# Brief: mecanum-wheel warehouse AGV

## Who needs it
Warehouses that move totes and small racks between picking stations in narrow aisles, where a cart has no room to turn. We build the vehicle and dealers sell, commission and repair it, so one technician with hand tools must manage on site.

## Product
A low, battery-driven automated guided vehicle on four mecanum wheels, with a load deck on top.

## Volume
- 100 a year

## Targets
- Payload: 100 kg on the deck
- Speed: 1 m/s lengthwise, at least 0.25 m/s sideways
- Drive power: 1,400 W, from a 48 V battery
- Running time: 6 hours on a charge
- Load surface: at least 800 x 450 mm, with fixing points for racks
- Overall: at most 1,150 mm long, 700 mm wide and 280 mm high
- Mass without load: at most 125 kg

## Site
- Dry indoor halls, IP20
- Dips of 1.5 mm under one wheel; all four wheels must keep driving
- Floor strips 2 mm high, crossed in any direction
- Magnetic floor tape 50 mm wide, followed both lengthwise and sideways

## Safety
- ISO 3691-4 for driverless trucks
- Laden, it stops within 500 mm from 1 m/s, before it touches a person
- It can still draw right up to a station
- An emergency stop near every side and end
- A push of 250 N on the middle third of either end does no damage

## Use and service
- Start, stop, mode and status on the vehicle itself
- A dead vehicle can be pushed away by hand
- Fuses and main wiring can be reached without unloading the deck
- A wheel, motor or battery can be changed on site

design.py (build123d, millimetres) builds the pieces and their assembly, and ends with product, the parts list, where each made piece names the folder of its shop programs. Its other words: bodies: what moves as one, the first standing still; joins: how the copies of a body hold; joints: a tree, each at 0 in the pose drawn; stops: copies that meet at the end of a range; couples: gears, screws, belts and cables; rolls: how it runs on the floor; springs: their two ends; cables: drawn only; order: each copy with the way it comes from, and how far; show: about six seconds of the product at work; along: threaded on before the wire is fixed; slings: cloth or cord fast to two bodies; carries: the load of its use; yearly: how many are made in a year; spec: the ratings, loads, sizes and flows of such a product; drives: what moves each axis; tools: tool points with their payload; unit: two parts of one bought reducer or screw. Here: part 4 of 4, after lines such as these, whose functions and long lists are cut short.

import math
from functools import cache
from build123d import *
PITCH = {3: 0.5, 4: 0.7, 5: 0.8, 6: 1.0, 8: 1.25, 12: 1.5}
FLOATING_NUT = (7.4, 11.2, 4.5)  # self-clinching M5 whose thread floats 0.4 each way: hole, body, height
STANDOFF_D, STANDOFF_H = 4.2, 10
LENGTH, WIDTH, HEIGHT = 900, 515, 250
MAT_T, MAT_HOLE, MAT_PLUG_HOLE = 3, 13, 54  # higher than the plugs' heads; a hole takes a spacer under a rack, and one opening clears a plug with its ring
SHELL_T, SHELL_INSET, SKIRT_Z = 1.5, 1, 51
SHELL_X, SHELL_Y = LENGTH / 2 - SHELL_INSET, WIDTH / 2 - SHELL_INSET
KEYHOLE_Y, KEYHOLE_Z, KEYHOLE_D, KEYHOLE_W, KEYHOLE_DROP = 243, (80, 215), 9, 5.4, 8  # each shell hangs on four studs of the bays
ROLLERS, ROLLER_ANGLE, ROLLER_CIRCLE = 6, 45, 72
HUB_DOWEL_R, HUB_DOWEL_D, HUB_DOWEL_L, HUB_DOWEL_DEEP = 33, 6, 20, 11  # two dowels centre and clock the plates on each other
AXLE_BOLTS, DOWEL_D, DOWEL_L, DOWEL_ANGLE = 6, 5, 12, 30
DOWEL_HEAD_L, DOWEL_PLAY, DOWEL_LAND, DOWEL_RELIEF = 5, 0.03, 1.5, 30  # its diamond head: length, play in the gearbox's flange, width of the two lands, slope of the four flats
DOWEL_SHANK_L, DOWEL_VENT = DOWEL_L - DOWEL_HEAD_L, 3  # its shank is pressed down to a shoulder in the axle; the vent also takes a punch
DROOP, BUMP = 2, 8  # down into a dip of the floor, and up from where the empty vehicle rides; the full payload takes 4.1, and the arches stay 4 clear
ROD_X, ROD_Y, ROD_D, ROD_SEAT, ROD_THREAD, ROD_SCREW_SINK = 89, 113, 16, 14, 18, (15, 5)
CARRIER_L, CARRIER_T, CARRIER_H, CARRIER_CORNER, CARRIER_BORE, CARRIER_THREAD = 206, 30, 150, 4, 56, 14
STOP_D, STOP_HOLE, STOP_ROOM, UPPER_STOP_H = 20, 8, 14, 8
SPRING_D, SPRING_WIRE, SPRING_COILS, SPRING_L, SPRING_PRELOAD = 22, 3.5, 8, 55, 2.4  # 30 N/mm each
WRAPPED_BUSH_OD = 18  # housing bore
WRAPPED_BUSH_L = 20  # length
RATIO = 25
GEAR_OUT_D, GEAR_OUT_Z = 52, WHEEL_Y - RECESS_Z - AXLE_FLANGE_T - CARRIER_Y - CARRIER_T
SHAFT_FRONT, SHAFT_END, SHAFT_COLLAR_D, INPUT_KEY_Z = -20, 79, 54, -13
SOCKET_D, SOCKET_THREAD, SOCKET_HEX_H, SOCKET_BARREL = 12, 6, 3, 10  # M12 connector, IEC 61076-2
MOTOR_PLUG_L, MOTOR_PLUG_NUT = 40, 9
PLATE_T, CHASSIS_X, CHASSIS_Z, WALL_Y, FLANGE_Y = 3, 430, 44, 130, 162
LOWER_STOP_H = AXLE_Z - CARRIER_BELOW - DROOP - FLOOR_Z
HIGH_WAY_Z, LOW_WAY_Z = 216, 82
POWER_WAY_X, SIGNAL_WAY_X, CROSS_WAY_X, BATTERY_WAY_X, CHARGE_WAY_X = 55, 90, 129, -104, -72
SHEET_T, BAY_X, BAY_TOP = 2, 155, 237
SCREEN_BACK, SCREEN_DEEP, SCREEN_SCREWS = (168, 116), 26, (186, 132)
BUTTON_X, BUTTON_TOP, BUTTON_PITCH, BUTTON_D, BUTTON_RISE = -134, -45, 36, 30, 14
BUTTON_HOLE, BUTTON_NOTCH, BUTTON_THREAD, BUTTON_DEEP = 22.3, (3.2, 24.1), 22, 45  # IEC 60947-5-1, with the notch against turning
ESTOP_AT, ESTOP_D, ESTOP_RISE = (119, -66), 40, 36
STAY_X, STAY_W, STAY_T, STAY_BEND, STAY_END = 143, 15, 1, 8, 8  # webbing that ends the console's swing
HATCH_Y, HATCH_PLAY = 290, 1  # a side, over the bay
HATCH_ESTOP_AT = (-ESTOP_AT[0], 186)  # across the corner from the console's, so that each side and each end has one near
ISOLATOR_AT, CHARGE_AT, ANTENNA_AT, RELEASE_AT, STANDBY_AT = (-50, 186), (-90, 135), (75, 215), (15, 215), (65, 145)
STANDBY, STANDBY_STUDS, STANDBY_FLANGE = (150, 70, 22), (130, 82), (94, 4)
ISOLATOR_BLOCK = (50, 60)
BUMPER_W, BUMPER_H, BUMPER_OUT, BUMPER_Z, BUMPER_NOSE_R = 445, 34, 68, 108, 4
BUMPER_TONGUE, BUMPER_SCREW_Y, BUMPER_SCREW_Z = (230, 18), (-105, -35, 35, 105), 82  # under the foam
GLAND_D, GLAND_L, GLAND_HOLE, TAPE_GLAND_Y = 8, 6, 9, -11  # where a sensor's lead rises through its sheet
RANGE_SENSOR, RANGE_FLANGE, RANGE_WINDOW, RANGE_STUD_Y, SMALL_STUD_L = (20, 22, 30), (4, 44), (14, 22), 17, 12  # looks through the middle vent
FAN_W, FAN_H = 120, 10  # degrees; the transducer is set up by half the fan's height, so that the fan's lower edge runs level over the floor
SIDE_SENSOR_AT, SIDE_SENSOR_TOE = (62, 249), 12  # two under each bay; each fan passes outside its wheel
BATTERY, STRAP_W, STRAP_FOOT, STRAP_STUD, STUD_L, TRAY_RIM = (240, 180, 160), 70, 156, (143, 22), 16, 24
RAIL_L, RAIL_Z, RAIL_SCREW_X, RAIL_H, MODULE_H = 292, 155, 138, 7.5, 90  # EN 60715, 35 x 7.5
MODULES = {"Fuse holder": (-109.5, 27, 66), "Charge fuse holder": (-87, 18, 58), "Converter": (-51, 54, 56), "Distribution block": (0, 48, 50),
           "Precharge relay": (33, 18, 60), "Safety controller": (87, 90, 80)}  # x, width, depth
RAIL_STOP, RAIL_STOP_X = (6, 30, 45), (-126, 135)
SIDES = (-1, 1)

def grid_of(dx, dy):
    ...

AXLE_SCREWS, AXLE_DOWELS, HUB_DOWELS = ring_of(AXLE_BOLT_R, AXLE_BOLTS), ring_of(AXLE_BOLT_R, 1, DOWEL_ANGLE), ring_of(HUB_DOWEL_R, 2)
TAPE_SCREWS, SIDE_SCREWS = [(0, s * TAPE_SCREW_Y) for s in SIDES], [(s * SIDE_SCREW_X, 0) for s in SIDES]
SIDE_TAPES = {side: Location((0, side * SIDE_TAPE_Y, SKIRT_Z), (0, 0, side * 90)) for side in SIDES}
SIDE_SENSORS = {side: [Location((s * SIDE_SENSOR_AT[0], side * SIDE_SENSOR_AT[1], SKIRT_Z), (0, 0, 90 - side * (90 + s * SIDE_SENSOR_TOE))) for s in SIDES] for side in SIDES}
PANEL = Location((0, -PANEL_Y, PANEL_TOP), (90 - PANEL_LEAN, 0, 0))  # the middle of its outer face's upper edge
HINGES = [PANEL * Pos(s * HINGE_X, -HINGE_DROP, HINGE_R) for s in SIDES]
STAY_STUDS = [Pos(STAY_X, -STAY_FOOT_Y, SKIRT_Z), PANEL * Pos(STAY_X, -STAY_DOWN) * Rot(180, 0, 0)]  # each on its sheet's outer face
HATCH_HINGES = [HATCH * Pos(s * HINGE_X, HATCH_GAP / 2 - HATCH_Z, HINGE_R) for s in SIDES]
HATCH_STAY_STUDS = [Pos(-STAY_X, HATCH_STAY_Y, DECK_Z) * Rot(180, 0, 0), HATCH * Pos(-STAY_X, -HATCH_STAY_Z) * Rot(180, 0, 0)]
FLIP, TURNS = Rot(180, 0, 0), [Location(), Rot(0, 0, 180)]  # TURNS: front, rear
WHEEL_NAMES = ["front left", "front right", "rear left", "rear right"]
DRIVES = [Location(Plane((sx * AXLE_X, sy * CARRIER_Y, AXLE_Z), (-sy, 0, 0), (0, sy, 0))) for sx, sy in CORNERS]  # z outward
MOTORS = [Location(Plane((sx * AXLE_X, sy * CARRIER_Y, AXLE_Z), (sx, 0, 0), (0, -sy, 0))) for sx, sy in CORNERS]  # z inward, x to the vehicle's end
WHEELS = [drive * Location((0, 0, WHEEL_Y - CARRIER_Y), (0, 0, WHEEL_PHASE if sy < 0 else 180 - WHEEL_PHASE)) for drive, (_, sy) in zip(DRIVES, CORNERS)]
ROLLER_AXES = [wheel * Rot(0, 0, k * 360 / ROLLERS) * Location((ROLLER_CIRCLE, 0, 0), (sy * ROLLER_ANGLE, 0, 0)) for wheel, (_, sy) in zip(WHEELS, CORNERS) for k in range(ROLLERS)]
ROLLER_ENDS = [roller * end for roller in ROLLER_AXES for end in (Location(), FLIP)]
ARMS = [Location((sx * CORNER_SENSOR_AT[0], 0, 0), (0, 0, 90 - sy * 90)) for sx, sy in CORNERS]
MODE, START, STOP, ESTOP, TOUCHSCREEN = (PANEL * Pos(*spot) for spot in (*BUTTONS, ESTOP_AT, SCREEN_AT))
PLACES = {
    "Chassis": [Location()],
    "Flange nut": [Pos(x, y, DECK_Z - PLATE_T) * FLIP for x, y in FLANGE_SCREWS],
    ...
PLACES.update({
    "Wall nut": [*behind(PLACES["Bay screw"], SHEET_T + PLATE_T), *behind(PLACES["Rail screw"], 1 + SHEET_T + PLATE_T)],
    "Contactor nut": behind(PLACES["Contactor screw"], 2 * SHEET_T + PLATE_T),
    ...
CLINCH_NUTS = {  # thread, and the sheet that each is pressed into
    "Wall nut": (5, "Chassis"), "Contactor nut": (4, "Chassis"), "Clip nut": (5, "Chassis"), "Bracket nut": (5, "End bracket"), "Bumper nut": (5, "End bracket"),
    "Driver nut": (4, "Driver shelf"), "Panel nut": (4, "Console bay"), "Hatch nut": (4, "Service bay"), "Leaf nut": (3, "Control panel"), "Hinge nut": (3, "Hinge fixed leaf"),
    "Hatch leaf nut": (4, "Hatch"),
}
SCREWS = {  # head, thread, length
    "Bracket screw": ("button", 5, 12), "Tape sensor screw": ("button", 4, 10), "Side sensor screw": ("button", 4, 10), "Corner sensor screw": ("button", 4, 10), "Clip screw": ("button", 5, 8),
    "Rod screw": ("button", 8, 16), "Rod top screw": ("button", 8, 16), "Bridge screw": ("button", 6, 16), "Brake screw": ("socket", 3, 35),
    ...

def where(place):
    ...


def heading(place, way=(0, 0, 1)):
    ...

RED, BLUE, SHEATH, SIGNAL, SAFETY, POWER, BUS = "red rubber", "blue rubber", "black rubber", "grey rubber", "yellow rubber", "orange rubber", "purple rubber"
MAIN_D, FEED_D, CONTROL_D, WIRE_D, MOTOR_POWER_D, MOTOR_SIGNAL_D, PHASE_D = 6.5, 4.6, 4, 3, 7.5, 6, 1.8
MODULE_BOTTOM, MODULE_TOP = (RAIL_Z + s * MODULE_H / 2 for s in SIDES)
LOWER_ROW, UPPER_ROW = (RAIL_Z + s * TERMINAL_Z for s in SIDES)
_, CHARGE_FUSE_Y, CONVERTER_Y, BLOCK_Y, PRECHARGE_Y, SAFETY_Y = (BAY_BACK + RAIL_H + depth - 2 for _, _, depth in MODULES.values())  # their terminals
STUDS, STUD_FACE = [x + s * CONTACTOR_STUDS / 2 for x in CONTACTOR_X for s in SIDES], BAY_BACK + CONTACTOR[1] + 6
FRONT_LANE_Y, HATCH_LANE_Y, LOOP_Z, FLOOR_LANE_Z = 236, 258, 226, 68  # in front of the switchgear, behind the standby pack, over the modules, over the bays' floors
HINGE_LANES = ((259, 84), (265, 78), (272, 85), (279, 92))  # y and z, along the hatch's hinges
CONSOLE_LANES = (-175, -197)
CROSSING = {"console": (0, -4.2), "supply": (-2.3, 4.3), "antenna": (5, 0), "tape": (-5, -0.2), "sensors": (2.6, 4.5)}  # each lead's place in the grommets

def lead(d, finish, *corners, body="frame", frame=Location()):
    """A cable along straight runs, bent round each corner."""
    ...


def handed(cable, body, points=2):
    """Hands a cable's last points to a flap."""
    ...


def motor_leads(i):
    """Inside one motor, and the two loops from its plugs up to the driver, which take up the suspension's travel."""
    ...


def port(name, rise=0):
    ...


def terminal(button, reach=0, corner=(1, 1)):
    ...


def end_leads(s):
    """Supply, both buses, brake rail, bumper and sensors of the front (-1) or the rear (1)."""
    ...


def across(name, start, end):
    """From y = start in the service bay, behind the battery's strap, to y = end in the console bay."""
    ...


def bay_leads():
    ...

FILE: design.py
def hatch_leads():
    """Six leads come from the bay, run along the hinges and rise to their terminals; three short ones stay on the hatch."""
    back, inner, middle, outer = HINGE_LANES
    (stop_x, stop_z), (switch_x, switch_z), (socket_x, socket_z), (puck_x, puck_z), (key_x, key_z) = HATCH_ESTOP_AT, ISOLATOR_AT, CHARGE_AT, ANTENNA_AT, RELEASE_AT
    fuse, charge, block, under = MODULES["Fuse holder"][0], MODULES["Charge fuse holder"][0], BUTTON_D / 2, switch_z - ISOLATOR_BLOCK[0] / 2
    line, load = (switch_x + s * ISOLATOR_BLOCK[0] / 4 for s in SIDES)
    pilot_y, link_y, (pack_bottom, pack_top) = HATCH_Y - 13, HATCH_Y - 25, (STANDBY_AT[1] + s * STANDBY[1] / 2 for s in SIDES)

    def along(lane, start, end):
        return [(start, *lane), (end, *lane)]

    crossing = [  # each with the number of its corners that lie on the hatch
        (1, lead(MAIN_D, RED, (fuse, 165, MODULE_TOP), (fuse, 165, LOOP_Z), (-145, 205, LOOP_Z), (-145, 205, outer[1]), *along(outer, -145, line), (line, HATCH_Y - 15, under))),  # fuse to isolator
        (1, lead(MAIN_D, RED, (STUDS[0], STUD_FACE, LOW_WAY_Z), (STUDS[0], FRONT_LANE_Y, LOW_WAY_Z), (60, FRONT_LANE_Y, LOW_WAY_Z), *along(outer, 60, load), (load, HATCH_Y - 15, under))),  # first contactor
        (3, lead(5, SHEATH, (charge, CHARGE_FUSE_Y, LOWER_ROW), (charge, FRONT_LANE_Y - 4, LOWER_ROW), (0, FRONT_LANE_Y - 2, 96), *along(middle, 0, socket_x),
                 (socket_x, HATCH_LANE_Y - 6, middle[1] + 18), (socket_x, HATCH_LANE_Y - 6, socket_z), (socket_x, HATCH_Y - 16, socket_z))),
        (1, lead(6, SAFETY, (92, SAFETY_Y, LOWER_ROW), (92, 245, LOWER_ROW), *along(inner, 92, stop_x), (stop_x, inner[0], stop_z - block))),
        (1, lead(WIRE_D, SHEATH, (-69, CONVERTER_Y, LOWER_ROW + 4), (-69, back[0], LOWER_ROW + 4), *along(back, -69, 35), (35, middle[0], pack_bottom))),  # standby pack's charger
        (3, lead(WIRE_D, SHEATH, port("antenna"), port("antenna", 20), (CROSS_WAY_X + 9, *port("antenna", 20)[1:]), *across("antenna", 180, port("antenna", 20)[1])[::-1], (144, 235, LOW_WAY_Z),
                 *along(middle, 144, puck_x), (puck_x, HATCH_LANE_Y, middle[1] + 20), (puck_x, HATCH_LANE_Y, puck_z), (puck_x, HATCH_Y - 14, puck_z)))]
    return [*[handed(cable, "hatch", 2 * corners + 1) for corners, cable in crossing],
            lead(CONTROL_D, SAFETY, (stop_x, link_y, stop_z + block), (stop_x, link_y, key_z + 5), (key_x - block, link_y, key_z + 5), body="hatch"),  # emergency stop to release
            lead(CONTROL_D, SHEATH, (key_x, pilot_y - 3, key_z - block), (key_x, pilot_y - 3, pack_top), body="hatch"),  # on to the standby pack
            lead(WIRE_D, SAFETY, (stop_x + block, pilot_y, stop_z - 8), (socket_x, pilot_y, stop_z - 8), (socket_x, pilot_y, socket_z + 10), body="hatch")]  # pilot


def floor_leads():
    """The sensors under the bays: each pair of side sensors in a chain to the safety controller, the tape sensors to the board."""
    def gland(sensor, dx=0, y=0):
        x, y, _ = where(sensor * Pos(0, y))
        return [(x + dx, y, SKIRT_Z + GLAND_L), (x + dx, y, FLOOR_LANE_Z + 3 * (dx == 0))]

    (left, right), (left_tape, right_tape) = (SIDE_SENSORS[side][1] for side in SIDES), (gland(SIDE_TAPES[side], 0, TAPE_GLAND_Y) for side in SIDES)
    return [*[lead(WIRE_D, SAFETY, *gland(front, 1.8), *gland(rear, -1.8)[::-1]) for front, rear in SIDE_SENSORS.values()],
            lead(WIRE_D, SAFETY, *gland(right, 1.8), (102, SIDE_SENSOR_AT[1], FLOOR_LANE_Z), (102, SIDE_SENSOR_AT[1], LOWER_ROW), (102, SAFETY_Y, LOWER_ROW)),
            lead(WIRE_D, SAFETY, (CROSS_WAY_X, 165, MODULE_BOTTOM), *across("sensors", 165, -205), (95, -215, FLOOR_LANE_Z), *gland(left, 1.8)[::-1]),
            lead(CONTROL_D, BUS, *right_tape, (120, *right_tape[1][1:]), *across("tape", 165, -175), port("right tape", 30), port("right tape")),
            lead(CONTROL_D, BUS, *left_tape, port("left tape", 40), port("left tape"))]


def console_leads():
    (near, far), screen_z, low = CONSOLE_LANES, port("screen")[2], LOW_WAY_Z + CROSSING["console"][1]
    leads = [lead(6, SAFETY, (112, SAFETY_Y, LOWER_ROW), (112, 250, LOWER_ROW), *across("console", 250, -235), (40, -235, low), (40, -235, low + 42),
                  (ESTOP_AT[0], -205, low + 42), terminal(ESTOP, 34), terminal(ESTOP)),
             lead(5, SIGNAL, port("screen"), port("screen", 46), (95, -190, screen_z), (95, -205, screen_z - 35), *[where(TOUCHSCREEN * Pos(0, 0, 3 - SCREEN_DEEP - reach)) for reach in (30, 0)])]
    for name, button, turn in (("mode", MODE, 0), ("start", START, 20), ("stop", STOP, 38)):
        x, _, z = port(name)
        leads.append(lead(WIRE_D, SIGNAL, port(name), (x, near, z), (turn, near, z), (turn, far, z), terminal(button, 22, (1, -1)), terminal(button, 0, (1, -1))))
    links = [(CONTROL_D, ESTOP, (-1, 1), MODE, (1, 1)), (WIRE_D, MODE, (-1, -1), START, (-1, 1)), (WIRE_D, START, (-1, -1), STOP, (-1, 1))]  # the safety cable's other cores
    return [*[handed(cable, "console") for cable in leads],
            *[lead(d, SAFETY, terminal(a, 0, out), terminal(a, 14, out), terminal(b, 14, into), terminal(b, 0, into), body="console") for d, a, out, b, into in links]]


CABLES = [*bay_leads(), *hatch_leads(), *floor_leads(), *console_leads(), *end_leads(-1), *end_leads(1), *[cable for i in range(4) for cable in motor_leads(i)]]


# ---------------------------------------------------------------- product

def copies(*names, share=(0, 1)):
    """Names of these pieces' copies; share picks the k-th of n equal parts of each."""
    k, n = share
    return [f"{name}-{i + 1}" for name in names for i in range(k * len(PLACES[name]) // n, (k + 1) * len(PLACES[name]) // n)]


def pairs(first, second, how):
    """Joins each copy of the first piece to its share's copy of the second."""
    return [[copy, f"{second}-{i * len(PLACES[second]) // len(PLACES[first]) + 1}", how] for i, copy in enumerate(copies(first))]


def way_of(copy, way=(0, 0, 1)):
    name, number = copy.rsplit("-", 1)
    return heading(PLACES[name][int(number) - 1], way)


def put(*names, share=(0, 1), way=(0, 0, 1), travel=40):
    """Steps that bring these copies in along a direction of their own, one step for each direction."""
    steps = {}
    for copy in copies(*names, share=share):
        steps.setdefault(tuple(way_of(copy, way)), []).append(copy)
    return [{"put": batch, "from": list(direction), "travel": travel} for direction, batch in steps.items()]


def group(name, steps, way, travel):
    return [{"group": name, "steps": steps}, {"put": [f"@{name}"], "from": list(way), "travel": travel}]


def first(*names, share=(0, 1)):
    return [{"put": copies(*names, share=share)}]


BACK = (0, 0, -1)


def suspension_steps(i):
    mine, name = (i, 4), WHEEL_NAMES[i]
    return [*group(f"{name} slide", [*first("Carrier", share=mine), *put("Guide bush", share=mine)], (0, 0, 1), 200), *put("Guide rod", "Suspension spring", share=mine, travel=210),
            *group(f"{name} bridge", [*first("Spring bridge", share=mine), *put("Upper stop", share=mine, travel=15)], (0, 0, 1), 40)]


def motor_steps(i):
    """Each motor is built and tested on the bench. It goes in from above, through the gap to the motor opposite, and comes out the same way."""
    mine, name, inward = (i, 4), WHEEL_NAMES[i], heading(MOTORS[i])
    rotor = [*first("Rotor shaft", share=mine), *put("Magnet rotor", share=mine, travel=80),
             *put("Rear bearing outer ring", "Rear bearing inner ring", share=mine, travel=60), *put("Front bearing outer ring", "Front bearing inner ring", share=mine, way=BACK)]
    cover = [*first("Motor cover", share=mine), *put("Power socket", "Signal socket", share=mine)]
    motor = [*first("Motor housing", share=mine), *put("Stator stack", "Stator windings", "Hall board", share=mine), *group(f"{name} rotor", rotor, inward, 70),
             *put("Wave washer", share=mine, travel=50), *put("End shield", share=mine, travel=60), *put("Lead bush", share=mine, travel=50),
             *put("Brake key", "Input key", share=mine, way=(1, 0, 0), travel=60),
             *put("Brake disc", "Brake armature", "Brake body", share=mine), *put("Encoder case", "Encoder disc", share=mine), *put("Brake screw", share=mine),
             *group(f"{name} motor cover", cover, inward, 50), *put("Tie bolt", share=mine, travel=60),
             {"put": copies("Power lead plug", "Signal lead plug", share=mine), "path": [heading(MOTORS[i], (-5, 0, 0)), heading(MOTORS[i], (0, 0, 30))]},
             *put("Motor lid", share=mine), *put("Lid screw", share=mine)]
    return [{"group": f"{name} motor", "steps": motor}, {"put": [f"@{name} motor"], "path": [heading(MOTORS[i], (0, 0, 4 - SHAFT_FRONT)), [0, 0, 200]]}]


def axle_steps(i):
    """The pin is pressed into the axle on the bench, with the flange's back on an anvil, so that no press force passes the gearbox's bearings."""
    mine = (i, 4)
    return group(f"{WHEEL_NAMES[i]} axle", [*first("Wheel axle", share=mine), *put("Axle dowel", share=mine, way=BACK)], heading(WHEELS[i]), 40)


def covered(name, core, tread, share, way, travel):
    return group(name, [*first(core, share=share), {"put": copies(tread, share=share), "in_place": "poured"}], way, travel)


def wheel_steps(i):
    mine, name, plate = (i, 4), WHEEL_NAMES[i], "Left hub plate" if i % 2 else "Right hub plate"
    steps = []
    for half in (0, 1):
        copy = f"{plate}-{i // 2 * 2 + half + 1}"
        bearings = [step for k in range(ROLLERS) for step in put("Roller bearing outer ring", "Roller bearing inner ring",
                                                                 share=(2 * (ROLLERS * i + k) + half, len(ROLLER_ENDS)), way=BACK, travel=30)]
        steps += group(f"{name} hub half {half + 1}", [{"put": [copy]}, *bearings], way_of(copy), 30)
        steps += put("Hub dowel", share=mine, way=BACK, travel=70) * (half == 0)
    steps += put("Hub screw", share=mine, travel=80)
    for k in range(ROLLERS * i, ROLLERS * (i + 1)):
        steps += covered(f"barrel {k + 1}", "Barrel core", "Barrel tread", (k, len(ROLLER_AXES)), heading(ROLLER_AXES[k], (1, 0, 0)), 70)
        steps += put("Roller spindle", share=(k, len(ROLLER_AXES)), travel=160)
        for end in (2 * k, 2 * k + 1):
            steps += covered(f"cone {end + 1}", "Cone core", "Cone tread", (end, len(ROLLER_ENDS)), heading(ROLLER_ENDS[end]), 40)
        steps += put("Tip screw", share=(k, len(ROLLER_AXES)))
    return group(f"{name} wheel", steps, heading(DRIVES[i]), 130)


def end_steps(i):
    mine = (i, 2)
    bracket = [*first("End bracket", share=mine), *put("Bracket nut", "Bumper nut", share=mine, travel=10), *put("Sensor stud", share=mine, way=BACK),
               *put("Tape sensor", share=mine, way=BACK), *put("Tape sensor screw", share=mine),
               *put("Range sensor", "Area sensor", share=mine, way=(1, 0, 0)), *put("Sensor nut", share=mine)]
    return group(f"end {i + 1}", bracket, heading(TURNS[i], (-1, 0, 0)), 60)


def arm_steps(i):
    mine = (i, 4)
    return group(f"{WHEEL_NAMES[i]} sensor", [*first("Sensor arm", share=mine), *put("Corner sensor", share=mine, way=BACK), *put("Corner sensor screw", share=mine)], heading(ARMS[i], (0, 1, 0)), 30)


def into_bay(side, name, share=(0, 1), way=(0, 0, 1)):
    """In through the bay's open side, over its lip, and then into their holes."""
    return [{"put": step["put"], "path": [[15 * v for v in step["from"]], [0, 0, -5 if step["from"][2] else 20], [0, side * 80, 0]]} for step in put(name, share=share, way=way)]


def bay_steps(i):
    mine = (i, 2)
    return [*put("Bay nut", share=mine), *into_bay(SIDES[i], "Keyhole stud", mine, BACK), *put("Side tape sensor", "Side sensor", share=mine, way=BACK),
            *put("Side sensor screw", share=mine, travel=200)]

def skin_steps(i):
    """The shell is hung on its studs, and the bumper's screws lock it there."""
    mine, outward = (i, 2), heading(TURNS[i], (-1, 0, 0))
    bumper = [*first("Bumper", share=mine), *put("Contact strip", share=mine, way=BACK, travel=60), *put("Bumper filler", share=mine, way=(0, -1, 0), travel=60),
              *put("Bumper plate", share=mine, way=BACK)]
    return [{"put": copies("Shell", share=mine), "path": [[0, 0, KEYHOLE_DROP], heading(TURNS[i], (-5, 0, 0)), [0, 0, 210]]}, *group(f"bumper {i + 1}", bumper, outward, 30)]


CONSOLE = [*first("Control panel"), *put("Leaf nut", travel=10), *put("Stay stud", share=(1, 2), way=BACK), *put("Touchscreen", "Touchscreen glass"), *put("Screen screw"),
           *put("Mode selector", "Start button", "Stop button"), *put("Emergency stop", "Mushroom head", share=(0, 2)),
           *put("Ring nut", way=BACK), *put("Contact block", way=BACK), *put("Emergency contact block", share=(0, 2), way=BACK),
           {"put": copies("Hinge fixed leaf", "Hinge moving leaf"), "from": heading(PANEL, (0, 1, 0)), "travel": 30}, *put("Leaf screw"), *put("Hinge nut", travel=10)]
HATCH_STEPS = [*first("Hatch"), *put("Hatch leaf nut", travel=10), *put("Standby stud", way=BACK), *put("Hatch stay stud", share=(1, 2), way=BACK),
               *put("Isolator", "Charge socket", "Antenna", "Release selector"), *put("Emergency stop", "Mushroom head", share=(1, 2)),
               *put("Emergency nut", "Isolator nut", "Charge socket nut", "Antenna nut", "Release nut", way=BACK),
               *put("Isolator block", "Release block", way=BACK), *put("Emergency contact block", share=(1, 2), way=BACK),
               *put("Standby pack"), *put("Standby nut"), *put("Hatch fixed leaf", "Hatch moving leaf"), *put("Hatch leaf screw")]
ORDER = [
    *first("Chassis"), *put("Flange nut", "Wall nut", "Contactor nut", "Clip nut", travel=10), *put("Strap stud", way=BACK),
    *put("Grommet", travel=10), *put("Lower stop", "Clip band", "Clip liner", travel=210), *put("Clip screw", travel=210),
    *[step for i in range(4) for step in suspension_steps(i)], *put("Rod top screw"), *put("Bridge screw"), *put("Rod screw"),
    *[step for i in range(4) for step in motor_steps(i)], *put("Motor screw", travel=70),
    *put("Gearbox case", "Gearbox output", "Gearbox input", travel=70), *put("Gearbox screw", travel=50),
    *[step for i in range(4) for step in axle_steps(i)], *put("Axle screw", travel=90), *put("Hub key", way=(1, 0, 0), travel=20), *put("Power plug", "Signal plug", travel=15),
    *end_steps(0), *end_steps(1), *[step for i in range(4) for step in arm_steps(i)], *put("Bracket screw", travel=100),
    *[step for i in (0, 1) for step in group(f"shelf {i + 1}", [*first("Driver shelf", share=(i, 2)), *put("Driver nut", share=(i, 2), travel=15),
                                                                 *put("Servo driver", share=(i, 2), travel=90), *put("Driver screw", share=(i, 2), travel=90)], (0, 0, 1), 100)],
    *put("Shelf screw"), *put("Driver plug", way=(1, 0, 0), travel=15),
    *group("console bay", [*first("Console bay"), *put("Panel nut", travel=10), *put("Stay stud", share=(0, 2), way=BACK), *put("Standoff", way=BACK), *bay_steps(0),
                           *put("Controller board"), *put("Board screw")], (0, -1, 0), 60),
    *group("service bay", [*first("Service bay"), *bay_steps(1), *into_bay(1, "Hatch nut"), *put("Hatch stay stud", share=(0, 2), way=BACK)], (0, 1, 0), 60), *put("Bay screw", travel=170),
    {"put": copies("Contactor"), "path": [[0, 10, 0], [0, 0, 40], [0, 160, 0]]}, *put("Contactor screw", travel=170),
    *group("switchgear", [*first("DIN rail"), *[step for name in reversed(MODULES) for step in put(name, way=(-1, 0, 0), travel=290)]], (0, 1, 0), 170),
    *put("Rail screw", travel=170),
    *[{"put": [copy], "path": [[s * (RAIL_L / 2 + RAIL_STOP[0] / 2 + 0.5) - x, 0, 0], [0, 110, 0]]} for copy, s, x in zip(copies("Rail stop"), SIDES, RAIL_STOP_X)],
    *skin_steps(0), *skin_steps(1), *put("Bumper screw", travel=80),
    *put("Battery tray", travel=210), *put("Battery", travel=210), *put("Battery plug", "Charge plug", way=(1, 0, 0), travel=20),
    *group("battery strap", [*first("Battery strap"), *put("Battery pad", way=BACK, travel=170)], (0, 0, 1), 210), *put("Strap nut", travel=210),
    *[step for i in range(4) for step in wheel_steps(i)], *put("Centre cap"), *put("Cap screw", travel=50),
    *group("console", CONSOLE, (0, -1, 0), 90), *put("Hinge screw"), {"put": copies("Console stay"), "in_place": "threaded"},
    *[{"put": [copy], "path": [heading(stud, (0, 0, 14)), [-55, 40, 0], [0, 0, 200]]} for copy, stud in zip(copies("Stay nut"), STAY_STUDS)], *put("Panel screw"),
    *group("hatch", HATCH_STEPS, (0, 1, 0), 70), *put("Hatch hinge screw"), {"put": copies("Hatch stay"), "in_place": "threaded"},
    *[{"put": [copy], "path": [heading(stud, (0, 0, 14)), [0, 0, rise], [70, 0, 0], [0, -45, 0], [0, 0, 40]]} for copy, stud, rise in zip(copies("Hatch stay nut"), HATCH_STAY_STUDS, (-2, 24))],
    *put("Hatch screw"),
    *put("Deck"), *put("Deck screw"), *put("Deck plug"), *put("Deck mat"),
]

BODIES, JOINTS = {"frame": copies("Chassis")}, []
for i, name in enumerate(WHEEL_NAMES):
    centre = where(WHEELS[i])
    BODIES[f"{name} carrier"] = copies(
        "Carrier", "Guide bush", "Motor housing", "Stator stack", "Stator windings", "Hall board", "Front bearing outer ring", "Rear bearing outer ring",
        "Wave washer", "End shield", "Lead bush", "Brake body", "Brake armature", "Encoder case", "Brake screw", "Motor cover", "Tie bolt", "Power socket", "Signal socket",
        "Power lead plug", "Signal lead plug", "Motor lid", "Lid screw", "Motor screw", "Power plug", "Signal plug", "Gearbox case", "Gearbox screw", share=(i, 4))
    BODIES[f"{name} rotor"] = copies("Rotor shaft", "Magnet rotor", "Front bearing inner ring", "Rear bearing inner ring", "Input key", "Brake key", "Brake disc",
                                     "Encoder disc", "Gearbox input", share=(i, 4))
    BODIES[f"{name} wheel"] = [*copies("Gearbox output", "Axle dowel", "Wheel axle", "Axle screw", "Hub key", "Hub dowel", "Hub screw", "Roller bearing outer ring", "Centre cap", "Cap screw", share=(i, 4)),
                               *copies("Left hub plate" if i % 2 else "Right hub plate", share=(i // 2, 2))]
    JOINTS += [{"name": f"{name} suspension", "type": "slide", "on": "frame", "moves": f"{name} carrier", "at": where(DRIVES[i] * Pos(0, 0, CARRIER_T / 2)), "axis": [0, 0, 1], "range": [-DROOP, BUMP]},
               {"name": f"{name} wheel", "type": "hinge", "on": f"{name} carrier", "moves": f"{name} wheel", "at": centre, "axis": [0, 1, 0]},
               {"name": f"{name} rotor", "type": "hinge", "on": f"{name} carrier", "moves": f"{name} rotor", "at": where(MOTORS[i]), "axis": [0, 1, 0]}]
    for k in range(ROLLERS):
        roller, axis = f"{name} roller {k + 1}", ROLLER_AXES[ROLLERS * i + k]
        BODIES[roller] = copies("Roller spindle", "Barrel core", "Barrel tread", "Cone core", "Cone tread", "Tip screw", "Roller bearing inner ring", share=(ROLLERS * i + k, len(ROLLER_AXES)))
        JOINTS.append({"name": roller, "type": "hinge", "on": f"{name} wheel", "moves": roller, "at": where(axis), "axis": heading(axis)})

# With its three screws out, the console swings up until its stay is taut; the controller board lies behind it.
# Its weight asks 1.4 N m at most, and the two torque hinges hold it anywhere with 1.8.
# With its two screws out, the hatch lets down until its stay is taut. All that it carries then lies below the modules' terminals,
# and a straight driver reaches these and both fuses. Its weight asks 1.8 N m at most, and its hinges hold it anywhere with 2.4.
CONSOLE_SWING, HATCH_SWING, UNSCREWED = 120, 105, 12 * 360
ESTOP_PIECES = ("Emergency stop", "Mushroom head", "Emergency contact block")
BODIES["console"] = [*copies("Control panel", "Touchscreen", "Touchscreen glass", "Screen screw", "Mode selector", "Start button", "Stop button", "Ring nut", "Contact block",
                             "Hinge moving leaf", "Leaf screw", "Leaf nut"), *copies(*ESTOP_PIECES, share=(0, 2)), *copies("Stay stud", "Stay nut", share=(1, 2))]
BODIES["hatch"] = [*copies("Hatch", "Emergency nut", "Isolator", "Isolator nut", "Isolator block", "Charge socket", "Charge socket nut", "Antenna", "Antenna nut",
                           "Release selector", "Release nut", "Release block", "Standby pack", "Standby stud", "Standby nut", "Hatch moving leaf", "Hatch leaf screw", "Hatch leaf nut"),
                   *copies(*ESTOP_PIECES, "Hatch stay stud", "Hatch stay nut", share=(1, 2))]
for flap, hinge, swing, leaves, fastener in (("console", HINGES[0], CONSOLE_SWING, ("Hinge fixed leaf", "Hinge moving leaf"), "Panel screw"),
                                             ("hatch", HATCH_HINGES[0], HATCH_SWING, ("Hatch fixed leaf", "Hatch moving leaf"), "Hatch screw")):
    names = [f"{fastener.lower()} {k + 1}" for k in range(len(PLACES[fastener]))]
    for name, copy, place in zip(names, copies(fastener), PLACES[fastener]):
        BODIES[name] = [copy]
        JOINTS.append({"name": name, "type": "screw", "on": "frame", "moves": name, "at": where(place), "axis": heading(place), "pitch": PITCH[4], "range": [0, UNSCREWED], "comes_out": True})
    JOINTS.append({"name": flap, "type": "hinge", "on": "frame", "moves": flap, "at": where(hinge), "axis": [-1, 0, 0], "range": [0, swing],
                   "holds_by": copies(*leaves, share=(0, 2)), "after": {name: UNSCREWED for name in names}})

JOINS = [
    *[join for name, (_, sheet) in CLINCH_NUTS.items() for join in pairs(name, sheet, "press")], *pairs("Standoff", "Console bay", "press"),
    *pairs("Flange nut", "Chassis", "press"), *pairs("Strap stud", "Chassis", "press"), *pairs("Sensor stud", "End bracket", "press"), *pairs("Standby stud", "Hatch", "press"),
    *[[copy, bay_name, "press"] for i, bay_name in enumerate(copies("Console bay", "Service bay")) for copy in copies("Bay nut", "Keyhole stud", share=(i, 2))],
    *[[stud, sheet, "press"] for stud, sheet in zip(copies("Stay stud", "Hatch stay stud"), copies("Console bay", "Control panel", "Service bay", "Hatch"))], *pairs("Guide bush", "Carrier", "press"),
    *[[copy, f"{'Left' if i % 2 else 'Right'} hub plate-{i // 2 * 2 + 1}", "press"] for i in range(4) for copy in copies("Hub dowel", share=(i, 4))],
    *pairs("Bumper", "Bumper plate", "glue"), *pairs("Contact strip", "Bumper", "glue"), *pairs("Bumper filler", "Bumper", "glue"),
    *pairs("Touchscreen glass", "Touchscreen", "glue"), *pairs("Battery pad", "Battery strap", "glue"), *pairs("Deck plug", "Deck", "snap"), *pairs("Deck mat", "Deck", "glue"),
    *pairs("Stator stack", "Motor housing", "glue"), *pairs("Magnet rotor", "Rotor shaft", "glue"),
    *pairs("Front bearing inner ring", "Rotor shaft", "press"), *pairs("Rear bearing inner ring", "Rotor shaft", "press"), *pairs("Encoder disc", "Rotor shaft", "press"),
    *pairs("Lead bush", "End shield", "snap"), *pairs("Axle dowel", "Wheel axle", "press"), *pairs("Barrel tread", "Barrel core", "overmould"), *pairs("Cone tread", "Cone core", "overmould"),
    *[join for plug, socket in (("Driver plug", "Servo driver"), ("Battery plug", "Battery"), ("Charge plug", "Battery"), ("Power lead plug", "Power socket"), ("Signal lead plug", "Signal socket"))
      for join in pairs(plug, socket, "press")],  # held by their contacts and a latch
    *[join for name in (*MODULES, "Rail stop") for join in pairs(name, "DIN rail", "clamp")],  # these and the contact blocks: by their own spring clips or screws
    *[[block, button, "clamp"] for block, button in zip(copies("Contact block", "Emergency contact block", "Isolator block", "Release block"),
                                                        copies("Mode selector", "Start button", "Stop button", "Emergency stop", "Isolator", "Release selector"))],
]


def made(folder, material, finish):
    return {"folder": folder, "material": material, "finish": finish}


def bought(name, material, finish, grams, *threads, **more):
    return {"bought": name, "material": material, "finish": finish, "grams": grams, **({"threads": list(threads)} if threads else {}), **more}


def thread(male, d, start, end, spot=(0, 0), pitch=None):
    return {"male": male, "d": d, "pitch": pitch or PITCH[d], "from": [*spot, start], "to": [*spot, end]}


ORANGE, BLACK, BLACK_PLASTIC, GREY_PLASTIC, TREAD = "#ff9a14 paint", "#202022 paint", "#1c1c1e plastic", "light grey plastic", "#303032 plastic"
ALUMINIUM, MILD_STEEL, SHEET_STEEL, C45 = "aluminium 6061-T6", "mild steel S235", "steel DC01", "steel C45"
MOTOR = "frameless brushless motor 85 x 13, bore 51, 48 V, 9.2 A, 1.4 N m, Hall sensors, thermistor"
BRAKE = "spring-applied brake 1 N m, 24 V, bore 8, 56 x 29"
ENCODER = "incremental encoder 38 mm, hollow shaft 8, 1024 lines, 5 V, to 100 C"
GEARBOX = f"planetary gearbox {RATIO}:1, size 64, flange output on preloaded taper roller bearings, 40 N m, 80 N m peak, 2400 N radial, 150 N m tilting"
SCREEN_UNIT = "touchscreen panel 7 inch, 24 V 5 W, RS485"
ESTOP_UNIT = "emergency stop switch for a 22 mm hole, head 40, twist release"
HINGE = "torque hinge 40 long, 0.9 N m, leaves 20 and 13.5, 2 thick, two holes a leaf"
HATCH_HINGE = "torque hinge 40 long, 1.2 N m, leaves 20, 2 thick, two holes a leaf"
FAN_SENSOR = f"ultrasonic safety sensor for low mounting, PL d, {FAN_W} x {FAN_H} degrees, axis {FAN_H / 2:g} degrees up, switched fields from 20 mm to 1 m, safe bus, 100 ms, 24 V"
P_CLIP = "P-clip 4 mm, band 12 wide, rubber-lined steel, M5"
M12_CODES = {"Power": "L-coded, 5 pole, 63 V 16 A", "Signal": "A-coded, 12 pole, 30 V 1.5 A"}
BARREL_THREAD = thread(True, BUTTON_THREAD, 0, -10, pitch=1.5)
STANDARDS = {"socket": "ISO4762", "button": "ISO7380", "sunk": "ISO10642"}
SCREW_FINISH = {"Deck screw": "#343436 paint", **{name: "blackened steel" for name in ("Cap screw", "Panel screw", "Leaf screw", "Hatch screw", "Hatch leaf screw", "Hatch hinge screw", "Bumper screw")}}

PIECES = {
    "Deck": made("deck", ALUMINIUM, "#2a2a2c paint"),
    "Deck mat": made("deck_mat", "rubber", "black rubber"),
    "Chassis": made("chassis", MILD_STEEL, BLACK),
    "End bracket": made("end_bracket", MILD_STEEL, BLACK),
    "Sensor arm": made("sensor_arm", MILD_STEEL, BLACK),
    "Driver shelf": made("driver_shelf", MILD_STEEL, BLACK),
    "Shell": made("shell", SHEET_STEEL, ORANGE),
    "Console bay": made("console_bay", SHEET_STEEL, ORANGE),
    "Service bay": made("service_bay", SHEET_STEEL, ORANGE),
    "Control panel": made("control_panel", SHEET_STEEL, BLACK),
    "Hatch": made("hatch", SHEET_STEEL, BLACK),
    "Battery tray": made("battery_tray", SHEET_STEEL, BLACK),
    "Battery strap": made("battery_strap", SHEET_STEEL, BLACK),
    "Battery pad": made("battery_pad", "foam", "black rubber"),
    "Bumper": made("bumper", "foam", TREAD),
    "Bumper filler": made("bumper_filler", "foam", TREAD),
    "Bumper plate": made("bumper_plate", "aluminium 5052-H32", BLACK),
    "Right hub plate": made("right_hub_plate", ALUMINIUM, "aluminium"),
    "Left hub plate": made("left_hub_plate", ALUMINIUM, "aluminium"),
    "Roller spindle": made("roller_spindle", "alloy steel 42CrMo4", "steel"),
    "Barrel core": made("barrel_core", ALUMINIUM, "aluminium"),
    "Barrel tread": made("barrel_tread", "TPU", TREAD),
    "Cone core": made("cone_core", ALUMINIUM, "aluminium"),
    "Cone tread": made("cone_tread", "TPU", TREAD),
    "Centre cap": made("centre_cap", C45, "blackened steel"),
    "Wheel axle": made("wheel_axle", "alloy steel 42CrMo4", "blackened steel"),
    "Carrier": made("carrier", ALUMINIUM, "black anodised aluminium"),
    "Guide rod": made("guide_rod", "hardened shaft steel", "steel"),
    "Spring bridge": made("spring_bridge", ALUMINIUM, "black anodised aluminium"),
    "Suspension spring": made("suspension_spring", "spring steel", "blackened steel"),
    "Motor housing": made("motor_housing", ALUMINIUM, "black anodised aluminium"),
    "End shield": made("end_shield", C45, "blackened steel"),
    "Motor cover": made("motor_cover", ALUMINIUM, "black anodised aluminium"),
    "Motor lid": made("motor_lid", "aluminium 5052-H32", "black anodised aluminium"),
    "Rotor shaft": made("rotor_shaft", C45, "steel"),
    "Controller board": made("controller_board", "FR4", "green plastic"),

    "Stator stack": bought(MOTOR, "laminated silicon steel", "steel", 164),
    "Stator windings": bought(MOTOR, "copper, potted", "copper", 168),
    "Hall board": bought(MOTOR, "glass-epoxy board", "green plastic", 3.5),
    "Magnet rotor": bought(MOTOR, "steel ring with neodymium magnets", "nickel", 120),
    "Brake body": bought(BRAKE, MILD_STEEL, "zinc steel", 254),
    "Brake armature": bought(BRAKE, MILD_STEEL, "steel", 51),
    "Brake disc": bought(BRAKE, "steel hub, aluminium disc with linings", BLACK_PLASTIC, 25),
    "Encoder case": bought(ENCODER, "aluminium", "aluminium", 22),
    "Encoder disc": bought(ENCODER, "PC", BLACK_PLASTIC, 2),
    "Gearbox case": bought(GEARBOX, "steel", "blackened steel", 950),
    "Gearbox output": bought(GEARBOX, "steel", "steel", 790, *[thread(False, 5, GEAR_OUT_Z, GEAR_OUT_Z - 11, spot) for spot in AXLE_SCREWS]),
    "Gearbox input": bought(GEARBOX, "steel", "steel", 45),
    **{f"{name} socket": bought(f"M12 panel connector, male, {kind}", "brass", "nickel", 14, thread(True, SOCKET_D, 0, -SOCKET_THREAD),
                                thread(True, SOCKET_D, SOCKET_HEX_H, SOCKET_HEX_H + SOCKET_BARREL, pitch=1)) for name, kind in M12_CODES.items()},
    **{f"{name} plug": bought(f"M12 cable plug, female, {kind}", "PA6", BLACK_PLASTIC, 18, thread(False, SOCKET_D, 0, MOTOR_PLUG_NUT, pitch=1)) for name, kind in M12_CODES.items()},
    **{f"{name} lead plug": bought(f"crimp plug for the back of an M12 panel connector, {kind}", "PA6", "white plastic", 1.5) for name, kind in M12_CODES.items()},
    "Guide bush": bought(f"wrapped composite bush {ROD_D} x {WRAPPED_BUSH_OD} x {WRAPPED_BUSH_L}", "mild steel strip with sintered bronze and PTFE lining", "tin-plated steel", 8),
    "Wave washer": bought("wave spring washer for bearing 608, 21.6 x 17.8 x 0.3, 30 N", "spring steel", "steel", 0.3, flexible=True),
    **{name: bought(f"push-in rubber buffer {STOP_D} x {height:g}, hole {STOP_HOLE}, 3 mm panel", "rubber", "black rubber", 3, flexible=True)
       for name, height in (("Lower stop", LOWER_STOP_H), ("Upper stop", UPPER_STOP_H))},
    "Clip band": bought(P_CLIP, "zinc steel", "zinc steel", 3.9),
    "Clip liner": bought(P_CLIP, "rubber", "black rubber", 0.5, flexible=True),
    "Grommet": bought("push-in rubber grommet, hole 20, bore 15, 3 mm panel", "rubber", "black rubber", 2.2, flexible=True),
    "Lead bush": bought("snap-in nylon cable bush for a 10 mm hole, 8 mm wall", "PA6", "white plastic", 0.3, flexible=True),
    "Deck plug": bought("thick-panel hole plug 16 mm, domed head 20, panel 5", "PA6", "#ff9a14 plastic", 1, flexible=True),
    "Input key": bought("parallel key 4 x 4 x 10, DIN 6885 form A", C45, "steel", 1.1),
    "Brake key": bought("parallel key 2 x 2 x 8, DIN 6885 form A", C45, "steel", 0.2),
    "Hub key": bought("parallel key 8 x 7 x 50, DIN 6885 form A", C45, "steel", 21),

    "Battery": bought("lithium iron phosphate battery pack 48 V 20 Ah, 80 A, with two grips, protection board, thermistor and one-way charge port", "steel case", "#27456e paint", 11000),
    "Battery plug": bought("keyed battery plug, 2 pole, 80 A, for 10 mm2, 48 x 37 x 16", "PC", "blue plastic", 45),
    "Charge plug": bought("keyed plug with latch, 2 pole, 63 V 16 A", "PA6", "yellow plastic", 8),
    "Standby pack": bought("lithium iron phosphate standby pack 24 V 1.5 Ah, with charger, fuse, protection board and thermistor, flanged case", "ABS", BLACK_PLASTIC, 420),
    "Servo driver": bought("dual servo drive 48 V, 2 x 10 A, 2 x 25 A peak, CAN, safe torque off, safe stop 2, safely limited speed and safe signed speed over CANopen Safety, brake outputs with release input, sensor and thermistor inputs", "aluminium", BLACK, 750),
    "Driver plug": bought("coded plug with latch and cable grip, 60 V 40 A", "PA6", "green plastic", 8),
    "DIN rail": bought("DIN rail EN 60715 35 x 7.5", "galvanised steel DX51D", "zinc steel", 95),
    "Fuse holder": bought("fuse holder 14 x 51 with fuse 40 A gG, rail clip", "PA6", GREY_PLASTIC, 120),
    "Charge fuse holder": bought("fuse holder 10 x 38, 1 pole and return, with fuse 10 A gG, rail clip", "PA6", GREY_PLASTIC, 80),
    "Rail stop": bought("end clamp for a 35 mm rail, 6 wide", "PA6", GREY_PLASTIC, 8),
    "Converter": bought("DC-DC converter 48 V to 24 V, 100 W, fused, rail clip", "PC", GREY_PLASTIC, 240),
    "Distribution block": bought("distribution terminal block, 2 pole, 100 A, rail clip", "PA6", GREY_PLASTIC, 150),
    "Precharge relay": bought("precharge relay with 10 ohm 50 J resistor, 60 V, coil 24 V, force-guided, rail clip", "PA6", GREY_PLASTIC, 90),
    "Safety controller": bought("programmable safety controller 24 V, PL d, two CANopen Safety buses, speed and direction monitoring of four axes, 16 inputs, two 8.2 kOhm edges, "
                                "monitored and automatic reset, contactor feedback, 8 outputs, standstill relay 3 A, rail clip", "PC", "yellow plastic", 380),
    "Contactor": bought("DC contactor 100 A with mirror contact, coil 24 V 4 W", "PBT", BLACK_PLASTIC, 190),
    "Isolator": bought("isolator handle for a 22 mm hole, lockable", "PA6", "red plastic", 60, BARREL_THREAD),
    "Isolator block": bought("isolator switch block 100 A, with clip for its 22 mm handle", "PA6", BLACK_PLASTIC, 150),
    "Charge socket": bought("charging socket with female contacts, 2 pole and 2 pilots, 63 V 16 A, M20 barrel", "zinc", "nickel", 25, thread(True, 20, 0, -16, pitch=1)),
    "Charge socket nut": bought("panel nut M20 x 1", "brass", "nickel", 7, thread(False, 20, -SHEET_T, -SHEET_T - 5, pitch=1)),
    "Antenna": bought("Wi-Fi puck antenna 2.4 GHz, M12 stud", "ABS", BLACK_PLASTIC, 35, thread(True, 12, 0, -14, pitch=1)),
    "Antenna nut": bought("panel nut M12 x 1", "brass", "nickel", 5, thread(False, 12, -SHEET_T, -SHEET_T - 5, pitch=1)),
    "Touchscreen": bought(SCREEN_UNIT, "ABS", BLACK_PLASTIC, 520, *[thread(False, 4, 0, 9, spot) for spot in grid_of(*SCREEN_SCREWS)]),
    "Touchscreen glass": bought(SCREEN_UNIT, "glass", "#484848 plastic", 70),
    "Mode selector": bought("selector switch 22 mm, 2 positions", "PA6", "#28282a plastic", 22, BARREL_THREAD),
    "Release selector": bought("key switch 22 mm, 2 positions, spring return, key comes out at rest", "zinc", "nickel", 45, BARREL_THREAD),
    "Start button": bought("industrial push button 22 mm, momentary, flush, green", "PA6", "#14a41e plastic", 18, BARREL_THREAD),
    "Stop button": bought("industrial push button 22 mm, momentary, flush, red", "PA6", "#ee1c2a plastic", 18, BARREL_THREAD),
    **{name: bought("contact block 2 NO + 1 NC, positive opening, with clip for 22 mm buttons", "PA6", GREY_PLASTIC, 28) for name in ("Contact block", "Release block")},
    "Emergency stop": bought(ESTOP_UNIT, "PA6", BLACK_PLASTIC, 22, BARREL_THREAD),
    "Mushroom head": bought(ESTOP_UNIT, "PA6", "#ee1c2a plastic", 12),
    "Emergency contact block": bought("contact block 3 NC, positive opening, 24 V 3 A, with clip for a 22 mm emergency stop", "PA6", GREY_PLASTIC, 32),
    **{name: bought("panel nut M22 x 1.5", "PA6", BLACK_PLASTIC, 2, thread(False, BUTTON_THREAD, -SHEET_T, -SHEET_T - 5, pitch=1.5)) for name in ("Ring nut", "Emergency nut", "Isolator nut", "Release nut")},
    "Hinge fixed leaf": bought(HINGE, "steel", BLACK, 13),
    "Hinge moving leaf": bought(HINGE, "steel", BLACK, 12),
    **{name: bought(HATCH_HINGE, "steel", BLACK, 13) for name in ("Hatch fixed leaf", "Hatch moving leaf")},
    **{name: bought(f"lanyard of polyester webbing {STAY_W} x {STAY_T}, {length} between two 3.4 eyelets", "fabric", "black fabric", 5, flexible=True)
       for name, length in (("Console stay", 280), ("Hatch stay", 260))},
    "Keyhole stud": bought("self-clinching keyhole stud for an 8 mm hole, neck 5 x 1.8", "steel", "zinc steel", 2),
    **{name: bought("floating self-clinching nut M5, hole 7.4, 0.8 of float", "steel", "zinc steel", 2.8, thread(False, 5, -1.4, FLOATING_NUT[2])) for name in ("Flange nut", "Bay nut")},
    "Contact strip": bought("safety edge contact strip 12 x 5, 8.2 kOhm", "TPE", "yellow plastic", 35),
    **{name: bought("magnetic guide sensor, 16 points, 24 V, analogue and CAN", "ABS", BLACK_PLASTIC, 160, *[thread(False, 4, 0, -9, spot) for spot in TAPE_SCREWS])
       for name in ("Tape sensor", "Side tape sensor")},
    "Area sensor": bought("ultrasonic safety sensor, PL d, 60 x 10 degrees, switched slow and stop fields to 2 m, safe bus, 100 ms, 24 V", "ABS", BLACK_PLASTIC, 40),
    **{name: bought(FAN_SENSOR, "ABS", BLACK_PLASTIC, 22, *[thread(False, 4, 0, -9, spot) for spot in SIDE_SCREWS]) for name in ("Side sensor", "Corner sensor")},
    "Range sensor": bought("infrared distance sensor 0.1 to 2 m, 24 V", "ABS", BLACK_PLASTIC, 35),

    **{f"{name} {ring} ring": {"bought": f"BEARING {size}"} for name, size in (("Roller bearing", 6900), ("Front bearing", 6901), ("Rear bearing", 608)) for ring in ("inner", "outer")},
    **{name: {"bought": f"CLINCH M{d}"} for name, (d, _) in CLINCH_NUTS.items()},
    "Standoff": {"bought": f"STANDOFF M3x{STANDOFF_H}"},
    "Strap stud": {"bought": f"STUD M6x{STUD_L}"},
    "Sensor stud": {"bought": f"STUD M3x{SMALL_STUD_L}"},
    **{name: {"bought": f"STUD M3x{SMALL_STUD_L}", "finish": BLACK} for name in ("Stay stud", "Hatch stay stud", "Standby stud")},  # flush, and painted with their sheets
    **{f"{name} nut": {"bought": f"ISO10511 M{d}"} for name, d in (("Strap", 6), ("Sensor", 3), ("Stay", 3), ("Hatch stay", 3), ("Standby", 3))},
    "Axle dowel": bought(f"diamond locating pin, hardened and ground, shank {DOWEL_D} p6 x {DOWEL_SHANK_L}, head {DOWEL_D - DOWEL_PLAY:g} x {DOWEL_HEAD_L}", "steel", "steel", 1.6),
    "Hub dowel": {"bought": f"ISO2338 {HUB_DOWEL_D}x{HUB_DOWEL_L}"},
    **{name: {"bought": f"{STANDARDS[head]} M{d}x{length}", "finish": SCREW_FINISH.get(name, "zinc steel")} for name, (head, d, length) in SCREWS.items()},
}

PAYLOAD_KG, MOTOR_TORQUE, MOTOR_RPM, EFFICIENCY = 100, 1.4, 2400, 0.94
SHOW_RUN, ROLLER_JOINTS = 630, [name for name in BODIES if "roller" in name]
RATED = round(MOTOR_TORQUE * RATIO * EFFICIENCY)

product = {
    "name": "Mecanum warehouse AGV",
    "yearly": 100,
    "pieces": PIECES,
    "bodies": BODIES,
    "joins": JOINS,
    "joints": JOINTS,
    "stops": [{"joint": f"{name} suspension", "at": at, "between": [f"Carrier-{i + 1}", f"{stop}-{i + 1}"]}
              for i, name in enumerate(WHEEL_NAMES) for at, stop in ((-DROOP, "Lower stop"), (BUMP, "Upper stop"))],
    "slings": [["Console stay-1", "frame", "console"], ["Hatch stay-1", "frame", "hatch"]],
    "couples": [{"follows": f"{name} rotor", "drive": f"{name} wheel", "ratio": RATIO, "between": [f"Gearbox input-{i + 1}", f"Gearbox output-{i + 1}"], "unit": True}
                for i, name in enumerate(WHEEL_NAMES)],
    "springs": [{"copy": f"Suspension spring-{k + 1}", "from": [f"{WHEEL_NAMES[k // 2]} carrier", where(spring)], "to": ["frame", where(spring * Pos(0, 0, SPRING_L))]}
                for k, spring in enumerate(PLACES["Suspension spring"])],
    "drives": [{"joint": f"{name} wheel", "by": [f"Stator stack-{i + 1}", f"Magnet rotor-{i + 1}"], "rated": RATED, "peak": 2 * RATED, "speed": MOTOR_RPM * 6 // RATIO, "brake": True}
               for i, name in enumerate(WHEEL_NAMES)],
    "tools": [{"on": "Deck-1", "at": [0, 0, HEIGHT], "payload_kg": PAYLOAD_KG}],
    "carries": [{"on": ["Deck-1"], "newtons": 10 * PAYLOAD_KG}],
    "rolls": {"along": [1, 0, 0], "wheels": [[f"{name} wheel", *copies("Barrel tread", "Cone tread", share=(i, 4))] for i, name in enumerate(WHEEL_NAMES)]},
    "cables": CABLES,
    "order": ORDER,
    "show": [{"move": {"roll": -SHOW_RUN}, "seconds": 2.5},
             {"move": {**{f"{name} suspension": BUMP for name in WHEEL_NAMES}, **{name: 180 for name in ROLLER_JOINTS}}, "seconds": 0.6},
             {"move": {**{f"{name} suspension": 0 for name in WHEEL_NAMES}, **{name: 360 for name in ROLLER_JOINTS}}, "seconds": 0.6},
             {"move": {"roll": 0}, "seconds": 2.5}],
    "spec": {"size": [2 * (SHELL_X + BUMPER_OUT), None, HEIGHT + MAT_T], "volts": 48, "watts": 1400, "ip": 20, "run_hours": 6,
             "loads": [{"joint": "front left wheel", "newton_metres": 2 * RATED}, {"on": "Bumper plate-1", "newtons": 250, "way": [1, 0, 0], "at": [-SHELL_X - PLATE_T, BUMPER_SCREW_Y[2], BUMPER_Z]}],
             "grams": 100000},
}
